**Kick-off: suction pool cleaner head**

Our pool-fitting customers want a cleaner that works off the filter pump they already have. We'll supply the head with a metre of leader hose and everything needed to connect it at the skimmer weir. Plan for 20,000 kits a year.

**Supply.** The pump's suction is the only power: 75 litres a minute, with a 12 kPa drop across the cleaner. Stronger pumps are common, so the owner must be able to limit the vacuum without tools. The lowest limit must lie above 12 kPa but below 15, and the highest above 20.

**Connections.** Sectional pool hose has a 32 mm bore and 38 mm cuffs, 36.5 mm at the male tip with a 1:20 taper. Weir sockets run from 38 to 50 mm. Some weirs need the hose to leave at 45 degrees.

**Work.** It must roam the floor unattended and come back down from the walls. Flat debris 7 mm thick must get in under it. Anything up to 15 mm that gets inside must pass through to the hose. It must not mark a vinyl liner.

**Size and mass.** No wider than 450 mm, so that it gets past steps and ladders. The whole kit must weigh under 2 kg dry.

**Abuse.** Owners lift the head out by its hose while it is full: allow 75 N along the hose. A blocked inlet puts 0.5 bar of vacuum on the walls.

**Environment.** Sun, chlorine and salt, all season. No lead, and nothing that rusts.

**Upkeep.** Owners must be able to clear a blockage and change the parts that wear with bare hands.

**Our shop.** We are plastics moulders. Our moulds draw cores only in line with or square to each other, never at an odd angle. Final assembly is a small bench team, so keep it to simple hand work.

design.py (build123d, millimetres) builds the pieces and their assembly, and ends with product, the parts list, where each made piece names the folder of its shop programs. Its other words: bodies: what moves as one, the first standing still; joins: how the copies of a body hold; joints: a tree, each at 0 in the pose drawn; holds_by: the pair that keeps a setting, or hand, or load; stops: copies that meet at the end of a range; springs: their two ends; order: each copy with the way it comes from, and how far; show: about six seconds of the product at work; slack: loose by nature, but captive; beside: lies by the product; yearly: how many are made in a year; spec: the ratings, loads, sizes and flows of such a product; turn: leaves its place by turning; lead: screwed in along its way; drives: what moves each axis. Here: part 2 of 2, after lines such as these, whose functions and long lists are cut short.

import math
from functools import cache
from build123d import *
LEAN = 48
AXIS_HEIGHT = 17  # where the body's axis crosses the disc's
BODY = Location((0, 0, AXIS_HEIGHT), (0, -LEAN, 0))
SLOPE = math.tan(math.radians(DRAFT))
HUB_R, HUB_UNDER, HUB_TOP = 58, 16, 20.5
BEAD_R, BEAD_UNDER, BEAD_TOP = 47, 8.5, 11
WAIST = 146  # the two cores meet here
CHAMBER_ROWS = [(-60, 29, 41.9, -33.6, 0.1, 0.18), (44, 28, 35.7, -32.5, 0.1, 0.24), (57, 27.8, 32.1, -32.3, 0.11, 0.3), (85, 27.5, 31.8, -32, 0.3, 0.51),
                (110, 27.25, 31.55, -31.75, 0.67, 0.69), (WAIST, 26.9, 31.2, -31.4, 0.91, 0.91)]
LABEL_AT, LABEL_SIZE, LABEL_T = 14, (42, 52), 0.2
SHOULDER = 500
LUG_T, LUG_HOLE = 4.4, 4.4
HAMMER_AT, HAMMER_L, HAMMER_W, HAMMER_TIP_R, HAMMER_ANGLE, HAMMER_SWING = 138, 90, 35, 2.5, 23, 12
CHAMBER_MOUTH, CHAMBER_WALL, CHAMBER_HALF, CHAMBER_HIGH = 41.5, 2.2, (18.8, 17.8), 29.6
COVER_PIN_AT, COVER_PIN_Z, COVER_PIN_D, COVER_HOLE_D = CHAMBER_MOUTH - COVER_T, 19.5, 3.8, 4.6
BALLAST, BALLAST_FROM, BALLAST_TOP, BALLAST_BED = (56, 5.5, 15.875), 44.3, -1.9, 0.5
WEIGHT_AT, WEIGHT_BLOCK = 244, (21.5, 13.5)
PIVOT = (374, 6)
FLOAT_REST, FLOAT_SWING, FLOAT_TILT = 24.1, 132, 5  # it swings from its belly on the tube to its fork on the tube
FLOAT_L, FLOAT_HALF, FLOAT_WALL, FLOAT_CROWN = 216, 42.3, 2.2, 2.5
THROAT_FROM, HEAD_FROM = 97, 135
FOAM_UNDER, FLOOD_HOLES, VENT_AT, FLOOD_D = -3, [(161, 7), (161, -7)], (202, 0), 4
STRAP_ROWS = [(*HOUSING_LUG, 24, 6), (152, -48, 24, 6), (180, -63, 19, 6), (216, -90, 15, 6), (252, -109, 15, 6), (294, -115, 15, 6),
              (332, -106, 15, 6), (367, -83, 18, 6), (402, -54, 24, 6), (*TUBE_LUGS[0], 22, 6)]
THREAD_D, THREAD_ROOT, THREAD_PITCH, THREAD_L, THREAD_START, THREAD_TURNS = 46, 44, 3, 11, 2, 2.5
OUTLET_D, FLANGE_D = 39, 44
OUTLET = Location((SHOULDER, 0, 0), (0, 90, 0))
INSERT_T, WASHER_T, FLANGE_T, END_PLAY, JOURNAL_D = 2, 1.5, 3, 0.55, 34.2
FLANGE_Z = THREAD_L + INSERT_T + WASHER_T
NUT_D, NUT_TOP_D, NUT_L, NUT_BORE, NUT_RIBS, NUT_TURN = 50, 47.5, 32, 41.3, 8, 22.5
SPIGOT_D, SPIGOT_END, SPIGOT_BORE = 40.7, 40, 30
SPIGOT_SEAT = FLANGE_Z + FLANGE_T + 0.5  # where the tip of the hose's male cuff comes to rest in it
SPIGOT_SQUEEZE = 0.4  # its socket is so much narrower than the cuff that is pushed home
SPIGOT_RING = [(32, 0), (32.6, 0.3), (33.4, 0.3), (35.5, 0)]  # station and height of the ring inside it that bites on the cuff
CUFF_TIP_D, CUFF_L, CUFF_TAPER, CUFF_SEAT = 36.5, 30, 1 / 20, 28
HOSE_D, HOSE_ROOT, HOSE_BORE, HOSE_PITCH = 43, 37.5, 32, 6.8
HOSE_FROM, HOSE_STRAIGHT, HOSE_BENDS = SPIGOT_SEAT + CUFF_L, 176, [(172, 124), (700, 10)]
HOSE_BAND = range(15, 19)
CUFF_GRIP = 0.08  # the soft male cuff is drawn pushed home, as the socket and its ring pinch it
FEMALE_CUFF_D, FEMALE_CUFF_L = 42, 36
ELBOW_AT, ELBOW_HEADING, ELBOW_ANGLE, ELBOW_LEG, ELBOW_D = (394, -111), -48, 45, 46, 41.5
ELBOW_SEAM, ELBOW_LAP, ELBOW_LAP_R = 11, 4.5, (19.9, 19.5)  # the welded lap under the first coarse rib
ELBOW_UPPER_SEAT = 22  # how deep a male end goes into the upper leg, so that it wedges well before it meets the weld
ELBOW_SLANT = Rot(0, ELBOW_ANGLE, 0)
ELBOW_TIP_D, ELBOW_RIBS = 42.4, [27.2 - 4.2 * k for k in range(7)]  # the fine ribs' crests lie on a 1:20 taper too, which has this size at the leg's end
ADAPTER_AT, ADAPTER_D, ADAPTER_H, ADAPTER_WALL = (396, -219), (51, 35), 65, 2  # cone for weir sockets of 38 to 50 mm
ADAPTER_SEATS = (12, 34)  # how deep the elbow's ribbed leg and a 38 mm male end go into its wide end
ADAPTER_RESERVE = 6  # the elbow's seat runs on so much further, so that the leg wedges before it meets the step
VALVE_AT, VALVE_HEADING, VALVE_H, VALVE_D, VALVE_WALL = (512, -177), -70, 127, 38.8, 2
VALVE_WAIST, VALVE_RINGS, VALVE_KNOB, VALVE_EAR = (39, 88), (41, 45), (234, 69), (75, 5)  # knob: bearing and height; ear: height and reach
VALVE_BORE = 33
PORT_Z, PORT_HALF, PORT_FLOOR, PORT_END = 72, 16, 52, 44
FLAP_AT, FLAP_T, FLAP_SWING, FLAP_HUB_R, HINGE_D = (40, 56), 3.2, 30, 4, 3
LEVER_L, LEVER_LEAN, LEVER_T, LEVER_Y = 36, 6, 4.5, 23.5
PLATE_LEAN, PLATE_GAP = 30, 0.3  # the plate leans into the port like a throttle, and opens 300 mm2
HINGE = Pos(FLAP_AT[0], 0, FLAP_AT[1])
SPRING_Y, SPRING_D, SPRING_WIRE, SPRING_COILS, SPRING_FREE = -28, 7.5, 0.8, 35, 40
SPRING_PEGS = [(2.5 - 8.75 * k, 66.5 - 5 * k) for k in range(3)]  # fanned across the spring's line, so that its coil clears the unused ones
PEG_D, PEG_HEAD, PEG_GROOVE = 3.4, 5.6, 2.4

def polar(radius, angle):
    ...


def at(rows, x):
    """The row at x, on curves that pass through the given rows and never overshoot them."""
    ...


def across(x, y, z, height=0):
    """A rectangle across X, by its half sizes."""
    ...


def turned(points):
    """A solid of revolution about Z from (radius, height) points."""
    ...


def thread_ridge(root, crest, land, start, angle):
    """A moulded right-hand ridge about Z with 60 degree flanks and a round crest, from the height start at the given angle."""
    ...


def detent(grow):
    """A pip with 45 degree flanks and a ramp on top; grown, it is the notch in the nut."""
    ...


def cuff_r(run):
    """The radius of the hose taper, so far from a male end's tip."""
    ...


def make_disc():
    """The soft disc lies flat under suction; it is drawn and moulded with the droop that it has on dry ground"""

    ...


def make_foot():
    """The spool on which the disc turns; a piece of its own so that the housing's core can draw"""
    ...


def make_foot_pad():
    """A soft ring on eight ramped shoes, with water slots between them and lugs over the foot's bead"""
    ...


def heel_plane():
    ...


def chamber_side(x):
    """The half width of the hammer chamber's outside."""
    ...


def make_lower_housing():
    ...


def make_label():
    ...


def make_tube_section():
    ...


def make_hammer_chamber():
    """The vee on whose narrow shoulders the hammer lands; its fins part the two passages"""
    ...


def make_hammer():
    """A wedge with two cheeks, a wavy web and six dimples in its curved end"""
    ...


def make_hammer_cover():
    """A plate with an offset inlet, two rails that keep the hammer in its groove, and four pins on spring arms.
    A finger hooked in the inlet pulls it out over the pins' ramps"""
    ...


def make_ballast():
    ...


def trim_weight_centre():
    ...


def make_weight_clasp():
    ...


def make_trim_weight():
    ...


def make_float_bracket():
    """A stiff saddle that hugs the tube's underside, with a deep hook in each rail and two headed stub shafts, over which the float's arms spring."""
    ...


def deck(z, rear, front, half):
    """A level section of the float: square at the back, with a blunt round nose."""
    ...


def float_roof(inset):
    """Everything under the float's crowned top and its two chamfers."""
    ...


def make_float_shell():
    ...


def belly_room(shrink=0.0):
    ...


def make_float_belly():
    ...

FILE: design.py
def make_float_foam():
    """A closed-cell block that gives the float its lift of 1.1 N; the belly under it fills with water"""
    room, mouth = belly_room(0.03)
    with BuildPart() as foam:
        loft([Face(mouth), deck(32, HEAD_FROM + 5, FLOAT_L - 5.6, FLOAT_HALF - 5)], ruled=True)
        add(float_roof(FLOAT_WALL + 0.1), mode=Mode.INTERSECT)
        add(room)
        split(bisect_by=Plane.XY.offset(FOAM_UNDER))
    return foam.part


def strap_line(y=0):
    """The strap's centre line, which runs on a little past each pip."""
    points = [Vector(x, y, z) for x, z, *_ in STRAP_ROWS]
    return [points[0] + (points[0] - points[1]).normalized() * 4, *points[1:-1], points[-1] + (points[-1] - points[-2]).normalized() * 4]


def make_bumper_strap():
    path = Edge.make_spline(strap_line())
    sections = []
    for k in range(21):
        _, _, width, thickness = at(STRAP_ROWS, (path @ (k / 20)).X)
        way = path % (k / 20)
        with BuildSketch(Plane(path @ (k / 20), x_dir=(-way.Z, 0, way.X), z_dir=way)) as section:
            Ellipse(thickness / 2, width / 2)
        sections.append(section.sketch.face())
    with BuildPart() as strap:
        loft(sections)
        for x, z, *_ in (STRAP_ROWS[0], STRAP_ROWS[-1]):  # forked ends with two pips each
            with Locations((x, 0, z)):
                Box(30, LUG_T + 0.2, 40, mode=Mode.SUBTRACT)
            for side in (1, -1):
                with Locations(Plane((x, side * (LUG_T / 2 - 1.6), z), x_dir=(0, 0, 1), z_dir=(0, side, 0))):
                    add(turned([(0, 0), (LUG_HOLE / 2 - 0.5, 0), (LUG_HOLE / 2 - 0.1, 0.4), (LUG_HOLE / 2 - 0.1, 2.8), (0, 2.8)]))
    return strap.part


def make_swivel_insert():
    """A flanged bush in the tube's outlet"""
    top, bore = THREAD_L + INSERT_T, JOURNAL_D / 2 + 0.25
    with BuildPart() as insert:
        add(turned([(bore, 3), (OUTLET_D / 2 - 0.6, 3), (OUTLET_D / 2 - 0.2, 3.6), (OUTLET_D / 2 - 0.1, THREAD_L), (FLANGE_D / 2, THREAD_L), (FLANGE_D / 2, top),
                    (bore + 0.6, top), (bore + 0.1, top - 0.5)]))
    return insert.part


def make_slip_washer():
    """A ring with recessed faces, so that only its inner land rubs"""
    inner, land, outer = JOURNAL_D / 2 + 0.4, JOURNAL_D / 2 + 2.6, FLANGE_D / 2 - 0.1
    with BuildPart() as washer:
        add(turned([(inner, 0), (land, 0), (land + 0.3, 0.25), (outer, 0.25), (outer, WASHER_T - 0.25), (land + 0.3, WASHER_T - 0.25), (land, WASHER_T), (inner, WASHER_T)]))
    return washer.part


def spigot_socket():
    """The seat of the hose's male cuff as (radius, station) points, from its tip to the mouth."""
    return [(cuff_r(z - SPIGOT_SEAT) - SPIGOT_SQUEEZE / 2 - rise, z) for z, rise in [(SPIGOT_SEAT, 0), *SPIGOT_RING, (SPIGOT_END - 0.6, 0)]]


def make_hose_spigot():
    """The flanged tube that turns with the hose. Its socket takes the 38 mm male cuff of any pool hose"""
    top, bore, floor = FLANGE_Z + FLANGE_T, SPIGOT_BORE / 2, SPIGOT_SEAT - 1
    with BuildPart() as spigot:
        add(turned([(bore + 0.3, 5), (JOURNAL_D / 2 - 0.5, 5), (JOURNAL_D / 2 - 0.1, 5.6), (JOURNAL_D / 2, FLANGE_Z), (FLANGE_D / 2, FLANGE_Z), (FLANGE_D / 2 - 0.05, top),
                    (SPIGOT_D / 2, top), (SPIGOT_D / 2 - 0.2, SPIGOT_END), (cuff_r(SPIGOT_END - SPIGOT_SEAT) + 0.4, SPIGOT_END), *reversed(spigot_socket()),
                    (cuff_r(-1) - SPIGOT_SQUEEZE / 2, floor), (bore + 0.4, floor), (bore, FLANGE_Z)]))
    return spigot.part


def make_swivel_nut():
    shoulder, bore = FLANGE_Z + FLANGE_T + END_PLAY, THREAD_D / 2 + 0.28
    with BuildPart() as nut:
        with BuildSketch(Plane.XZ) as section:
            Polygon((bore + 0.3, 0), (NUT_D / 2, 0), (NUT_TOP_D / 2 + 0.6, NUT_L - 9), (NUT_TOP_D / 2 - 0.6, NUT_L), (NUT_BORE / 2 + 0.2, NUT_L), (NUT_BORE / 2, shoulder),
                    (FLANGE_D / 2 + 0.4, shoulder), (FLANGE_D / 2 + 0.5, THREAD_L + 2), (bore - 0.08, THREAD_L + 1), (bore + 0.12, 0.2), align=None)
            fillet(section.vertices().group_by(Axis.Y)[-1].sort_by(Axis.X)[-1], 2)
        revolve(axis=Axis.Z)
        add(thread_ridge(bore, THREAD_ROOT / 2 + 0.4, 1.09, THREAD_START + 0.18, 180 - NUT_TURN))  # drawn up tight against the neck's ridge
        with PolarLocations(0, NUT_RIBS, start_angle=NUT_TURN):
            with Locations(Location((NUT_D / 2 - 0.3, 0, 0.3), (0, -1, 0))):
                add(turned([(0, 0), (1.6, 0), (1.25, 19), (0.8, 20.8), (0, 21.3)]).rotate(Axis.Z, 180))
        with PolarLocations(0, 2, start_angle=90 - NUT_TURN):
            add(detent(0.15), mode=Mode.SUBTRACT)
    return nut.part


def hose_path():
    """The hose's centre line in the swivel's frame, from its first corrugation down to the floor."""
    edges = [Edge.make_line((0, 0, HOSE_FROM), (0, 0, HOSE_STRAIGHT))]
    x, z, turn = 0, HOSE_STRAIGHT, 0
    for radius, angle in HOSE_BENDS:
        centre = (x + polar(radius, turn)[0], z - polar(radius, turn)[1])
        points = [(centre[0] - polar(radius, a)[0], 0, centre[1] + polar(radius, a)[1]) for a in (turn, turn + angle / 2, turn + angle)]
        edges.append(Edge.make_three_point_arc(*points))
        (x, _, z), turn = points[-1], turn + angle
    dive = turn - LEAN
    height = AXIS_HEIGHT + polar(SHOULDER + z, LEAN)[1] - polar(x, LEAN)[0]
    drop = (height - polar(FEMALE_CUFF_D / 2, dive)[0]) / polar(1, dive)[1]
    edges.append(Edge.make_line((x, 0, z), (x + polar(drop, turn)[1], 0, z + polar(drop, turn)[0])))
    return Wire(edges)


def make_leader_hose():
    path = hose_path()
    length = path.length

    def circle(run, diameter):
        if run < 0:
            return Wire.make_circle(diameter / 2, Plane((0, 0, HOSE_FROM + run), x_dir=(0, 1, 0), z_dir=(0, 0, 1)))
        return Wire.make_circle(diameter / 2, Plane(path @ (run / length), x_dir=(0, 1, 0), z_dir=path % (run / length)))

    outside = [*((z - HOSE_FROM, 2 * r + CUFF_GRIP) for r, z in spigot_socket()), (0, 2 * cuff_r(CUFF_L))]
    female = length - FEMALE_CUFF_L
    for k in range(int(female / HOSE_PITCH)):
        root = HOSE_D - 0.3 if k in HOSE_BAND else HOSE_ROOT
        outside += [(HOSE_PITCH * (k + part), d) for part, d in ((0.1, root), (0.3, HOSE_D), (0.72, HOSE_D), (0.92, root))]
    outside += [(female + 1, FEMALE_CUFF_D), (length, FEMALE_CUFF_D)]
    inside = [(-CUFF_L, HOSE_BORE), *((female * k / 60, HOSE_BORE) for k in range(61)), (female + 3, 2 * cuff_r(CUFF_SEAT - FEMALE_CUFF_L + 3)), (length, 2 * cuff_r(CUFF_SEAT))]
    with BuildPart() as hose:
        add(Solid.make_loft([circle(*s) for s in outside], ruled=True), clean=False)
        add(Solid.make_loft([circle(*s) for s in inside], ruled=True), mode=Mode.SUBTRACT, clean=False)
    return hose.part


def round_ended(points):
    """A solid of revolution about Z from (radius, height) points that run from height 0, closed there by a half ball."""
    radius, end = points[0][0], points[-1][1]
    pole = (0, -math.copysign(radius, end))
    with BuildPart() as solid:
        with BuildSketch(Plane.XZ):
            with BuildLine():
                Polyline(*points, (0, end), pole)
                TangentArc(pole, points[0], tangent=(1, 0))
            make_face()
        revolve(axis=Axis.Z)
    return solid.part


def rib_r(run):
    """The radius over the elbow's fine ribs, so far from the leg's end."""
    return (ELBOW_TIP_D + run * CUFF_TAPER) / 2


def elbow_socket(start, seat=CUFF_SEAT):
    """A socket for the 38 mm hose taper as (radius, distance from the bend) points."""
    return [*((cuff_r(seat - ELBOW_LEG + d), d) for d in (start, ELBOW_LEG - 0.5)), (cuff_r(seat) + 0.4, ELBOW_LEG)]


@cache
def elbow_skin():
    """The lower leg with its fine ribs, the round bend, and the spigot for the upper leg."""
    r, mitre = ELBOW_D / 2, Plane.XY.rotated((0, ELBOW_ANGLE / 2, 0))
    ribs = []
    for run in ELBOW_RIBS:
        z = run - ELBOW_LEG
        ribs += [(r, z + 1.6), (rib_r(run + 0.5), z + 0.5), (rib_r(run - 0.5), z - 0.5), (r, z - 1.6)]
    spigot = [(r, ELBOW_SEAM), (ELBOW_LAP_R[0], ELBOW_SEAM + 0.1), (ELBOW_LAP_R[1], ELBOW_SEAM + ELBOW_LAP - 0.5), (ELBOW_LAP_R[1] - 0.4, ELBOW_SEAM + ELBOW_LAP)]
    with BuildPart() as skin:
        add(round_ended([(r, 0), *ribs, (r, -ELBOW_LEG)]).split(mitre, Keep.BOTTOM))
        add(round_ended([(r, 0), *spigot]).moved(ELBOW_SLANT).split(mitre, Keep.TOP))
    return skin.part


@cache
def elbow_rooms():
    """The socket, which runs up to the roof of the bend, and the rest of the way out through the spigot."""
    end = ELBOW_SEAM + ELBOW_LAP
    bore = elbow_socket(end)[0][0]
    bend = round_ended([(bore, 0), (bore, end)]).moved(ELBOW_SLANT)
    with BuildPart() as socket:
        add([bend, turned([(0, 0), (ELBOW_D, 0), (ELBOW_D, -ELBOW_LEG), (0, -ELBOW_LEG)])])
        add(turned([(0, 30), *((r, -d) for r, d in elbow_socket(-30)), (0, -ELBOW_LEG)]), mode=Mode.INTERSECT)
    with BuildPart() as outlet:
        loft([Face(Wire.make_circle(bore - 0.1 - drop * SLOPE)).moved(Pos(0, 0, -drop) * ELBOW_SLANT * Pos(0, 0, end)) for drop in (0, 30)], ruled=True)
        add(bend, mode=Mode.INTERSECT)
        add(socket.part, mode=Mode.SUBTRACT)
    return socket.part, outlet.part


def make_elbow_lower_leg():
    """This shop's moulds draw their cores only square to each other, so the upper leg is moulded apart and spin welded on"""
    with BuildPart() as leg:
        add(elbow_skin())
        for room in elbow_rooms():
            add(room, mode=Mode.SUBTRACT)
    return leg.part


def make_elbow_upper_leg():
    """A ribbed sleeve. Its cone melts home on the spigot's as far as the shoulder; drawn as welded, without the melt allowance"""
    r, end = ELBOW_D / 2, ELBOW_SEAM + ELBOW_LAP
    ribs = [(r + h, ELBOW_SEAM + d + 7.7 * k) for k in range(4) for h, d in ((0, 0), (1.6, 1.2), (1.6, 4), (0, 5.2), (-0.4, 5.7), (-0.4, 7.2))]
    rim = [(r + 0.6, ELBOW_LEG - 3), (r + 0.6, ELBOW_LEG - 1), (r - 0.4, ELBOW_LEG)]
    cone = [(ELBOW_LAP_R[1] - 0.1, end + 0.05), (ELBOW_LAP_R[0] - 0.07, ELBOW_SEAM + 0.4), (ELBOW_LAP_R[0] + 0.1, ELBOW_SEAM + 0.09)]
    with BuildPart() as leg:
        add(turned([*ribs, *rim, *reversed(elbow_socket(end + 0.05, ELBOW_UPPER_SEAT)), *cone]))
    return leg.part


def make_weir_adapter():
    """A cone that wedges in the weir's socket, with rings that stiffen its tip.
    Its wide end has two taper seats, one behind the other: for the elbow's ribbed leg, and for the 38 mm end of the valve"""
    big, small = (d / 2 for d in ADAPTER_D)
    elbow, cuff = ADAPTER_SEATS
    step = elbow + ADAPTER_RESERVE
    inner = lambda z: big - ADAPTER_WALL - (big - small) * z / ADAPTER_H
    rings = [(inner(z + dz) - h, z + dz) for z in range(ADAPTER_H - 5, ADAPTER_H - 25, -5) for h, dz in ((0, 1), (0.45, 0.4), (0.45, -0.4), (0, -1))]
    seats = [*((cuff_r(cuff - z), z) for z in (cuff + 8, step + 2)), *((rib_r(elbow - z), z) for z in (step, 0.8)), (rib_r(elbow) + 0.6, 0)]
    with BuildPart() as adapter:
        add(turned([(big, 0), (big - 0.03, 2), (small, ADAPTER_H - 0.6), (small - 0.6, ADAPTER_H), (inner(ADAPTER_H), ADAPTER_H), *rings, *seats]))
    return adapter.part


def port(inset, start):
    """The side port: round on top and flat below. Its outside has draft toward both sides, its inside toward the mouth."""
    sections = []
    for x in (start, PORT_END):
        d = inset + (PORT_END - x) * SLOPE * bool(inset)
        y, low = PORT_HALF - d, PORT_FLOOR + d
        points = [(x, y, PORT_Z), (x, y, low + 0.3), (x, 0, low), (x, -y, low + 0.3), (x, -y, PORT_Z)]
        sections.append(Wire([*(Edge.make_line(a, b) for a, b in zip(points, points[1:])), Edge.make_three_point_arc(points[-1], (x, 0, PORT_Z + y), points[0])]))
    return Solid.make_loft(sections, ruled=True)


def peg(x, z, root):
    """A peg that stands out sideways from root, with a groove for the spring's hook under its round head."""
    shoulder, head = -SPRING_Y - PEG_GROOVE / 2, -SPRING_Y + PEG_GROOVE / 2
    with BuildPart() as post:
        with BuildSketch(Plane.XZ):
            with BuildLine():
                Polyline((0, head + 2.2), (0, root), (PEG_HEAD / 2 + 0.25, root), (PEG_HEAD / 2 + 0.05, shoulder), (PEG_D / 2, shoulder), (PEG_D / 2, head), (PEG_HEAD / 2, head), (PEG_HEAD / 2 - 0.05, head + 0.9))
                TangentArc((0, head + 2.2), (PEG_HEAD / 2 - 0.05, head + 0.9), tangent=(1, 0))
            make_face()
        revolve(axis=Axis.Z)
    return post.part.moved(Plane((x, 0, z), x_dir=(0, 0, 1), z_dir=(0, -1, 0)).location)


@cache
def valve_skin():
    r, (low, high) = VALVE_D / 2, VALVE_WAIST
    rings = [(r + h, z + dz) for z in VALVE_RINGS for h, dz in ((0, -1.2), (0.7, -0.5), (0.7, 0.5), (0, 1.2))]
    with BuildPart() as skin:
        add(turned([(0, 0), (cuff_r(0) - 0.4, 0), (cuff_r(0.5), 0.5), (cuff_r(low - 1), low - 1), (r, low), *rings, (r, high),
                    (cuff_r(VALVE_H - high - 1), high + 1), (cuff_r(0.5), VALVE_H - 0.5), (cuff_r(0) - 0.4, VALVE_H), (0, VALVE_H)]).rotate(Axis.Z, 180))
        add(port(0, 0))
        with BuildSketch(Plane.XZ):  # the flap's stop, and the ear on the back
            Polygon((25, PORT_FLOOR + 1), (29, 43), (stop_x(43), 43), (stop_x(47), 47), (34.5, 50), (34.5, PORT_FLOOR + 1), align=None)
            with Locations((-r, VALVE_EAR[0])):
                Ellipse(VALVE_EAR[1], 8)
        extrude(amount=1.5, both=True)
        with Locations((*polar(r - 4.5, VALVE_KNOB[0]), VALVE_KNOB[1])):
            Sphere(6.5)
        with BuildSketch(Plane.XZ):
            with Locations(FLAP_AT):
                Circle(HINGE_D / 2 - 0.02)
        extrude(amount=PORT_HALF + 1, both=True, mode=Mode.SUBTRACT)
        for x, z in SPRING_PEGS:
            add(peg(x, z, math.sqrt(r * r - (abs(x) + 3.5) ** 2) - 0.5))
    return skin.part


def stop_x(z):
    """Where the inner face of the shut flap's tab lies at the height z."""
    run, rise = polar(1, LEVER_LEAN)
    return FLAP_AT[0] + ((z - FLAP_AT[1]) * rise - FLAP_T / 2) / run - 0.02


@cache
def valve_rooms():
    bore = VALVE_BORE / 2
    lower = turned([(0, 0), (bore + 0.2, 0), (bore - 0.3, PORT_FLOOR - 2), (0, PORT_FLOOR - 2)]).rotate(Axis.Z, 180)
    upper = turned([(0, PORT_FLOOR - 2), (bore - 0.3, PORT_FLOOR - 2), (bore + 0.45, VALVE_H), (0, VALVE_H)]).rotate(Axis.Z, 180)
    with BuildPart() as side:
        add(port(VALVE_WALL, 0))
        ends = (FLAP_AT[0] - FLAP_HUB_R, PORT_END)  # notch for the flap's hinge
        loft([across(x, PORT_HALF - VALVE_WALL - 0.05 - (PORT_END - x) * SLOPE, 2, PORT_FLOOR + 1.5) for x in ends], ruled=True)
        up, back = polar(1, PLATE_LEAN + FLAP_SWING)  # a fin on the floor stops the open plate
        tops = [(FLAP_AT[0] - run * back - FLAP_T / 2 * up, half, FLAP_AT[1] + run * up - FLAP_T / 2 * back - 0.02) for run, half in ((5, 1), (28, 1.25))]
        loft([across(x, half, top - PORT_FLOOR, PORT_FLOOR) for x, half, top in tops], ruled=True, mode=Mode.SUBTRACT)
        add(upper, mode=Mode.SUBTRACT)
    return lower, upper, side.part


def make_valve_body():
    with BuildPart() as body:
        add(valve_skin())
        for room in valve_rooms():
            add(room, mode=Mode.SUBTRACT)
    return body.part


def make_valve_flap():
    """Drawn about its hinge. The plate opens inward when the vacuum overcomes the spring on its lever, which runs right into the hub.
    It has no seal: shut, its rim passes a tenth of the open flow."""
    half = PORT_HALF - VALVE_WALL - 0.45
    with BuildPart() as lever:
        with BuildSketch(Plane.YZ):
            outer = [(-half, 0), (-half, -7), (-LEVER_Y, 8 - LEVER_L), (-LEVER_Y, -LEVER_L - 6)]
            Polygon(*outer, *((y + LEVER_T, z) for y, z in reversed(outer)), align=None)
        extrude(amount=6, both=True, taper=2)
        with BuildSketch(Plane.XZ):
            with BuildLine():
                Polyline((-3.5, -LEVER_L), (-5, -10), (-3, -5), (-3, -1), (3.6, -1), (5.5, -7), (3.5, -LEVER_L))
                ThreePointArc((3.5, -LEVER_L), (0, -LEVER_L - 3.5), (-3.5, -LEVER_L))
            make_face()
        extrude(amount=30, both=True, mode=Mode.INTERSECT)
        add(peg(0, -LEVER_L, LEVER_Y - 1))
        with BuildSketch(Plane.YZ):  # the tab that meets the stop, and braces the lever
            Polygon((half - 1, 0), (1 - half, 0), (-half - 2, -19), (4, -13), (half - 1, -6), align=None)
        extrude(amount=FLAP_T / 2, both=True)
    with BuildPart() as flap:
        with Locations(Rot(0, -PLATE_LEAN, 0)):  # plate
            Box(FLAP_T, 2 * PORT_HALF, 45, align=(Align.CENTER, Align.CENTER, Align.MIN))
        add(port(VALVE_WALL + PLATE_GAP, 0).moved(HINGE.inverse()), mode=Mode.INTERSECT)
        add(lever.part.rotate(Axis.Y, LEVER_LEAN))
        with Locations(Plane((0, 0, 0), x_dir=(0, 0, 1), z_dir=(0, 1, 0))):
            Cylinder(FLAP_HUB_R, 2 * half + 0.2)
            add(turned([(0, -PORT_HALF), (HINGE_D / 2 + 0.25, -PORT_HALF), (HINGE_D / 2 + 0.1, 0), (HINGE_D / 2 + 0.25, PORT_HALF), (0, PORT_HALF)]), mode=Mode.SUBTRACT)
    return flap.part


# The spring runs from the lever's peg to the first peg on the valve's side; its hooks bear on the pegs' far sides.
# At 0.336 N/mm the flap lifts at 13, 17 or 21 kPa, by the peg, and needs at most 14, 19 or 25 kPa to open fully.
# That holds without initial tension, so the coils are wound just apart.
SPRING_FROM = Vector(FLAP_AT[0] - polar(LEVER_L, LEVER_LEAN)[1], SPRING_Y, FLAP_AT[1] - polar(LEVER_L, LEVER_LEAN)[0])
SPRING_TO = Vector(SPRING_PEGS[0][0], SPRING_Y, SPRING_PEGS[0][1])
SPRING_WAY = (SPRING_TO - SPRING_FROM).normalized()
SPRING_L = round((SPRING_TO - SPRING_FROM).length + PEG_D, 1)


def make_hinge_pin():
    """A grooved pin, whose ridges stand 3.2 across and bite in the port's wall; drawn plain"""
    with BuildPart() as pin:
        Cylinder(HINGE_D / 2, 2 * PORT_HALF, align=(Align.CENTER, Align.CENTER, Align.MIN))
    return pin.part


def make_valve_spring():
    with BuildPart() as spring:
        with BuildSketch():
            Circle(SPRING_D / 2)
            Circle(SPRING_D / 2 - SPRING_WIRE, mode=Mode.SUBTRACT)
        extrude(amount=SPRING_L)
    return spring.part


SWIVEL = BODY * OUTLET
FLOAT = BODY * Pos(PIVOT[0], 0, PIVOT[1]) * Rot(0, FLOAT_REST, 0) * Rot(0, 0, 180)
HAMMER = BODY * Pos(HAMMER_AT, 0, 0) * Rot(0, -HAMMER_SWING / 2, 0)
ELBOW = Pos(*ELBOW_AT, ELBOW_LEG) * Rot(0, 0, ELBOW_HEADING)
VALVE = Pos(*VALVE_AT) * Rot(0, 0, VALVE_HEADING)
FLAP = VALVE * HINGE
SIDE_TAPER = math.degrees(math.atan((CHAMBER_HALF[0] - CHAMBER_HALF[1]) / (WAIST - CHAMBER_MOUTH + 1)))


def ballast_place(side):
    """On the chamber's side, shut in by its flange, fin and shelf and by the housing's rib."""
    length, thickness, width = BALLAST
    wall = Pos(BALLAST_FROM, side * chamber_side(BALLAST_FROM), BALLAST_TOP) * Rot(0, 0, -side * SIDE_TAPER)
    return BODY * wall * Pos(length / 2, side * (thickness / 2 + BALLAST_BED), -width / 2)


if __name__ == "__main__":
    ballast = make_ballast()
    assembly = Compound(children=[
        BODY * make_lower_housing(),  # Lower housing-1
        BODY * make_tube_section(),  # Tube section-1
        BODY * make_hammer_chamber(),  # Hammer chamber-1
        HAMMER * make_hammer(),  # Hammer-1
        BODY * make_hammer_cover(),  # Hammer cover-1
        *[ballast_place(side) * ballast for side in (1, -1)],  # Ballast
        Location() * make_foot(),  # Foot-1
        Location() * make_disc(),  # Disc-1
        Location() * make_foot_pad(),  # Foot pad-1
        BODY * heel_plane().offset(-LABEL_T).location * make_label(),  # Label-1
        BODY * Pos(WEIGHT_AT, 0, 0) * make_weight_clasp(),  # Weight clasp-1
        BODY * Pos(WEIGHT_AT, 0, 0) * Pos(trim_weight_centre()) * make_trim_weight(),  # Trim weight-1
        BODY * Pos(PIVOT[0], 0, 0) * make_float_bracket(),  # Float bracket-1
        FLOAT * make_float_shell(),  # Float shell-1
        FLOAT * make_float_belly(),  # Float belly-1
        FLOAT * make_float_foam(),  # Float foam-1
        BODY * make_bumper_strap(),  # Bumper strap-1
        SWIVEL * make_swivel_insert(),  # Swivel insert-1
        SWIVEL * Pos(0, 0, THREAD_L + INSERT_T) * make_slip_washer(),  # Slip washer-1
        SWIVEL * make_hose_spigot(),  # Hose spigot-1
        SWIVEL * Rot(0, 0, NUT_TURN) * make_swivel_nut(),  # Swivel nut-1
        SWIVEL * make_leader_hose(),  # Leader hose-1
        ELBOW * make_elbow_lower_leg(),  # Elbow lower leg-1
        ELBOW * ELBOW_SLANT * make_elbow_upper_leg(),  # Elbow upper leg-1
        Pos(*ADAPTER_AT) * make_weir_adapter(),  # Weir adapter-1
        VALVE * make_valve_body(),  # Valve body-1
        FLAP * make_valve_flap(),  # Valve flap-1
        FLAP * Pos(0, PORT_HALF, 0) * Rot(90, 0, 0) * make_hinge_pin(),  # Hinge pin-1
        VALVE * Plane(SPRING_FROM - SPRING_WAY * PEG_D / 2, z_dir=SPRING_WAY).location * make_valve_spring(),  # Valve spring-1
    ])

GREY, PALE, BLUE, NAVY = "#5a594f plastic", "#b4b4ac plastic", "#1470c0 plastic", "#0d2f80 plastic"


def point(place, x=0, y=0, z=0):
    return [round(v, 4) for v in (place * Pos(x, y, z)).position]


def way(place, x, y, z):
    return [round(v, 6) for v in (place * Pos(x, y, z)).position - place.position]


UP_BODY, DOWN_BODY, UNDER_BODY = way(BODY, 1, 0, 0), way(BODY, -1, 0, 0), way(BODY, 0, 0, -1)


def made(name, material, finish, **more):
    return {name: {"folder": name.lower().replace(" ", "_"), "material": material, "finish": finish, **more}}


product = {
    "name": "Hammer-action suction pool cleaner",
    "yearly": 20000,
    "pieces": {
        **made("Lower housing", "ASA", GREY),
        **made("Tube section", "ASA", GREY),
        **made("Hammer chamber", "ASA", GREY),
        **made("Hammer", "TPU", BLUE),
        **made("Hammer cover", "PP", BLUE),
        **made("Ballast", "stainless steel 316", "stainless steel"),
        **made("Foot", "ASA", GREY),
        **made("Disc", "TPU", BLUE),
        **made("Foot pad", "TPU", BLUE),
        **made("Label", "PVC", "white plastic"),
        **made("Weight clasp", "PP", BLUE),
        **made("Trim weight", "stainless steel 316", "stainless steel"),
        **made("Float bracket", "PP", BLUE),
        **made("Float shell", "PP", BLUE),
        **made("Float belly", "PP", BLUE),
        **made("Float foam", "foam", "white plastic"),
        **made("Bumper strap", "TPU", BLUE),
        **made("Swivel insert", "acetal (POM)", "white plastic"),
        **made("Slip washer", "HDPE", "white plastic"),
        **made("Hose spigot", "acetal (POM)", PALE),
        **made("Swivel nut", "PP", BLUE),
        "Leader hose": {"bought": "corrugated EVA pool leader hose, 32 mm x 1 m, with 38 mm male and female cuffs", "finish": PALE, "material": "LDPE", "grams": 150},
        **made("Elbow lower leg", "PP", NAVY),
        **made("Elbow upper leg", "PP", NAVY),
        **made("Weir adapter", "HDPE", "#12478c plastic"),
        **made("Valve body", "PP", NAVY),
        **made("Valve flap", "PP", NAVY),
        "Hinge pin": {"bought": "half-length taper grooved pin ISO 8745, 3 x 32", "material": "stainless steel 316", "finish": "stainless steel", "grams": 1.8},
        **made("Valve spring", "stainless steel 316", "stainless steel"),
    },
    "bodies": {
        "body": ["Lower housing-1"],
        "disc": ["Disc-1"],
        "hammer": ["Hammer-1"],
        "float": ["Float shell-1", "Float belly-1", "Float foam-1"],
        "hose": ["Hose spigot-1", "Leader hose-1"],
        "flap": ["Valve flap-1"],
    },
    "joins": [
        ["Tube section-1", "Lower housing-1", "glue"],  # solvent cement in a lap joint
        ["Hammer chamber-1", "Lower housing-1", "glue"],
        ["Foot-1", "Lower housing-1", "glue"],
        ["Ballast-1", "Hammer chamber-1", "glue"],  # a bed of polyurethane sealant, which only keeps the shut-in bar from rattling
        ["Ballast-2", "Hammer chamber-1", "glue"],
        ["Label-1", "Lower housing-1", "glue"],  # self-adhesive
        ["Hammer cover-1", "Lower housing-1", "snap"],
        ["Foot pad-1", "Foot-1", "snap"],
        ["Weight clasp-1", "Trim weight-1", "overmould"],
        ["Weight clasp-1", "Tube section-1", "snap"],
        ["Float bracket-1", "Tube section-1", "snap"],
        ["Float belly-1", "Float shell-1", "weld"],  # ultrasonic, on the belly's energy director
        ["Bumper strap-1", "Lower housing-1", "snap"],
        ["Bumper strap-1", "Tube section-1", "snap"],
        ["Swivel nut-1", "Tube section-1", "snap"],  # the thread carries the load; the snap is the detent that locks it
        ["Leader hose-1", "Hose spigot-1", "press"],
        ["Leader hose-1", "Hose spigot-1", "snap"],  # past the ring in the socket
        ["Elbow upper leg-1", "Elbow lower leg-1", "weld"],  # spin welded in a conical lap
        ["Hinge pin-1", "Valve body-1", "press"],  # held by its grooves
    ],
    "joints": [
        {"name": "disc", "type": "hinge", "on": "body", "moves": "disc", "at": [0, 0, (HUB_UNDER + HUB_TOP) / 2], "axis": [0, 0, 1]},
        # The hammer has no pin: its round tip rocks loose in a groove
        {"name": "hammer", "type": "hinge", "on": "body", "moves": "hammer", "at": point(HAMMER), "axis": [0, 1, 0], "range": [0, HAMMER_SWING], "holds_by": "load"},
        # Two pins in oversize slots, not a ball: the float tilts 5 degrees along the slots and under 2 across them
        {"name": "float", "type": "ball", "on": "body", "moves": "float", "at": point(FLOAT), "axis": [0, 1, 0], "slack": True, "holds_by": "load",
         "range": {"tilt": [-FLOAT_TILT, FLOAT_TILT], "lean": [-FLOAT_TILT, FLOAT_TILT], "turn": [0, FLOAT_SWING]}},
        {"name": "swivel", "type": "hinge", "on": "body", "moves": "hose", "at": point(SWIVEL, 0, 0, THREAD_L), "axis": UP_BODY, "holds_by": "load"},
        {"name": "flap", "type": "hinge", "on": "body", "moves": "flap", "at": point(FLAP), "axis": way(VALVE, 0, -1, 0), "range": [0, FLAP_SWING], "holds_by": "load"},
    ],
    # There is no cable, board or sensor. The only drive is the water, with the hammer as its vane:
    # 12 kPa on the 29 x 60 mm window, 52 mm from the tip, beating six times a second.
    "drives": [{"joint": "hammer", "by": ["Hammer chamber-1", "Hammer-1"], "rated": 1, "peak": 1, "speed": 2 * 6 * HAMMER_SWING}],

    "stops": [
        {"joint": "hammer", "at": 0, "between": ["Hammer-1", "Hammer chamber-1"]},
        {"joint": "hammer", "at": HAMMER_SWING, "between": ["Hammer-1", "Hammer chamber-1"]},
        {"joint": "flap", "at": 0, "between": ["Valve flap-1", "Valve body-1"]},
        {"joint": "flap", "at": FLAP_SWING, "between": ["Valve flap-1", "Valve body-1"]},
    ],
    "springs": [{"copy": "Valve spring-1", "from": ["flap", point(VALVE, *SPRING_FROM)], "to": ["body", point(VALVE, *SPRING_TO)]}],
    "order": [
        {"put": ["Lower housing-1"]},
        {"group": "chamber", "steps": [{"put": ["Hammer chamber-1"]}, {"put": ["Ballast-1"], "from": [0, 1, 0], "travel": 20}, {"put": ["Ballast-2"], "from": [0, -1, 0], "travel": 20}]},
        {"put": ["@chamber"], "from": DOWN_BODY, "travel": 190},
        {"put": ["Tube section-1"], "from": UP_BODY, "travel": 30},
        {"put": ["Foot-1"], "from": [0, 0, -1], "travel": 20},
        {"put": ["Hammer-1"], "from": DOWN_BODY, "travel": 190},
        {"put": ["Hammer cover-1"], "turn": {"at": point(BODY, COVER_PIN_AT, 0, CHAMBER_ROWS[1][3]), "axis": [0, -1, 0], "angle": 32}, "path": [[-14, 0, 0], [0, 0, -50]]},
        {"put": ["Disc-1"], "from": [0, 0, -1], "travel": 40},
        {"put": ["Foot pad-1"], "from": [0, 0, -1], "travel": 20},
        {"put": ["Swivel insert-1"], "from": UP_BODY, "travel": 20},
        {"put": ["Slip washer-1"], "from": UP_BODY, "travel": 10},
        {"put": ["Hose spigot-1"], "from": UP_BODY, "travel": 20},
        {"put": ["Swivel nut-1"], "path": [way(BODY, THREAD_L + 1, 0, 0), way(BODY, 38, 0, 0)], "lead": THREAD_PITCH, "at": point(SWIVEL)},
        {"put": ["Float bracket-1"], "from": UNDER_BODY, "travel": 60},
        {"group": "float", "steps": [{"put": ["Float shell-1"]}, {"put": ["Float foam-1"], "from": way(FLOAT, 0, 0, -1), "travel": 45},
                                     {"put": ["Float belly-1"], "from": way(FLOAT, 0, 0, -1), "travel": 45}]},
        {"put": ["@float"], "from": way(BODY, 0, 0, 1), "travel": 70},  # the arms are spread 10 mm each, and their slots click over the heads
        # The clasp is moulded round the weight, so the two come as one
        {"group": "weight", "steps": [{"put": ["Trim weight-1"]}, {"put": ["Weight clasp-1"], "from": UP_BODY, "travel": 25}]},
        {"put": ["@weight"], "from": UNDER_BODY, "travel": 50},
        {"put": ["Bumper strap-1"], "from": UNDER_BODY, "travel": 20},
        {"put": ["Label-1"], "from": way(BODY, 0, 0, 1), "travel": 10},
        {"put": ["Leader hose-1"], "from": UP_BODY, "travel": 35},
        {"put": ["Elbow lower leg-1", "Weir adapter-1", "Valve body-1"], "from": [0, 0, 1], "travel": 20},
        {"put": ["Elbow upper leg-1"], "from": way(ELBOW * ELBOW_SLANT, 0, 0, 1), "travel": 20},
        {"put": ["Valve flap-1"], "from": way(VALVE, 1, 0, 0), "travel": 20},
        {"put": ["Hinge pin-1"], "from": way(VALVE, 0, 1, 0), "travel": 36},
        {"put": ["Valve spring-1"], "from": way(VALVE, 0, -1, 0), "travel": 15},
    ],
    "show": [
        {"move": {"float.turn": 70, "hammer": HAMMER_SWING}, "seconds": 1.2},
        *[{"move": {"hammer": HAMMER_SWING * (k % 2), "disc": 15 * (k + 1), "swivel": 25 * math.sin(math.pi * (k + 1) / 6), "flap": FLAP_SWING * math.sin(math.pi * (k + 1) / 12),
                    "float.turn": 70 + 10 * math.sin(math.pi * (k + 1) / 3),
                    **dict(zip(("float.lean", "float.tilt"), polar(0.8 * FLOAT_TILT * math.sin(math.pi * (k + 1) / 6), LEAN)))}, "seconds": 0.3} for k in range(12)],
        {"move": {"float.turn": 0, "hammer": 0}, "seconds": 1.2},
    ],
    "beside": ["Elbow lower leg-1", "Elbow upper leg-1", "Weir adapter-1", "Valve body-1", "Valve flap-1", "Hinge pin-1", "Valve spring-1"],
    "spec": {
        "grams": 1700,
        "use": "outdoor, wet",
        # Under water the head weighs 1.6 N, and its weights balance the float's 1.1 N of lift about the foot, so that the disc lies flat.
        # A blocked foot puts 0.5 bar of vacuum on the walls; it is stated as a pressure
        "loads": [{"in": "Tube section-1", "bar": 0.5}, {"in": "Lower housing-1", "bar": 0.5},
                  {"on": "Hose spigot-1", "newtons": 75, "way": UP_BODY}],  # three times the full cleaner, lifted by its hose
        "flows": [{"of": "water", "bar": 0.12, "in": [0, 0, BEAD_TOP], "out": point(SWIVEL, *(hose_path() @ 0.98)), "open": {"hammer": 0}, "bore": 17},
                  {"of": "water", "bar": 0.12, "in": [0, 0, BEAD_TOP], "out": point(SWIVEL, *(hose_path() @ 0.98)), "open": {"hammer": HAMMER_SWING}, "bore": 17},
                  {"of": "water", "bar": 0.3, "in": point(VALVE, PORT_END - 12, 0, PORT_Z + 6), "out": point(VALVE, 0, 0, VALVE_H - 20), "open": {"flap": FLAP_SWING}, "bore": 10}],
    },
}
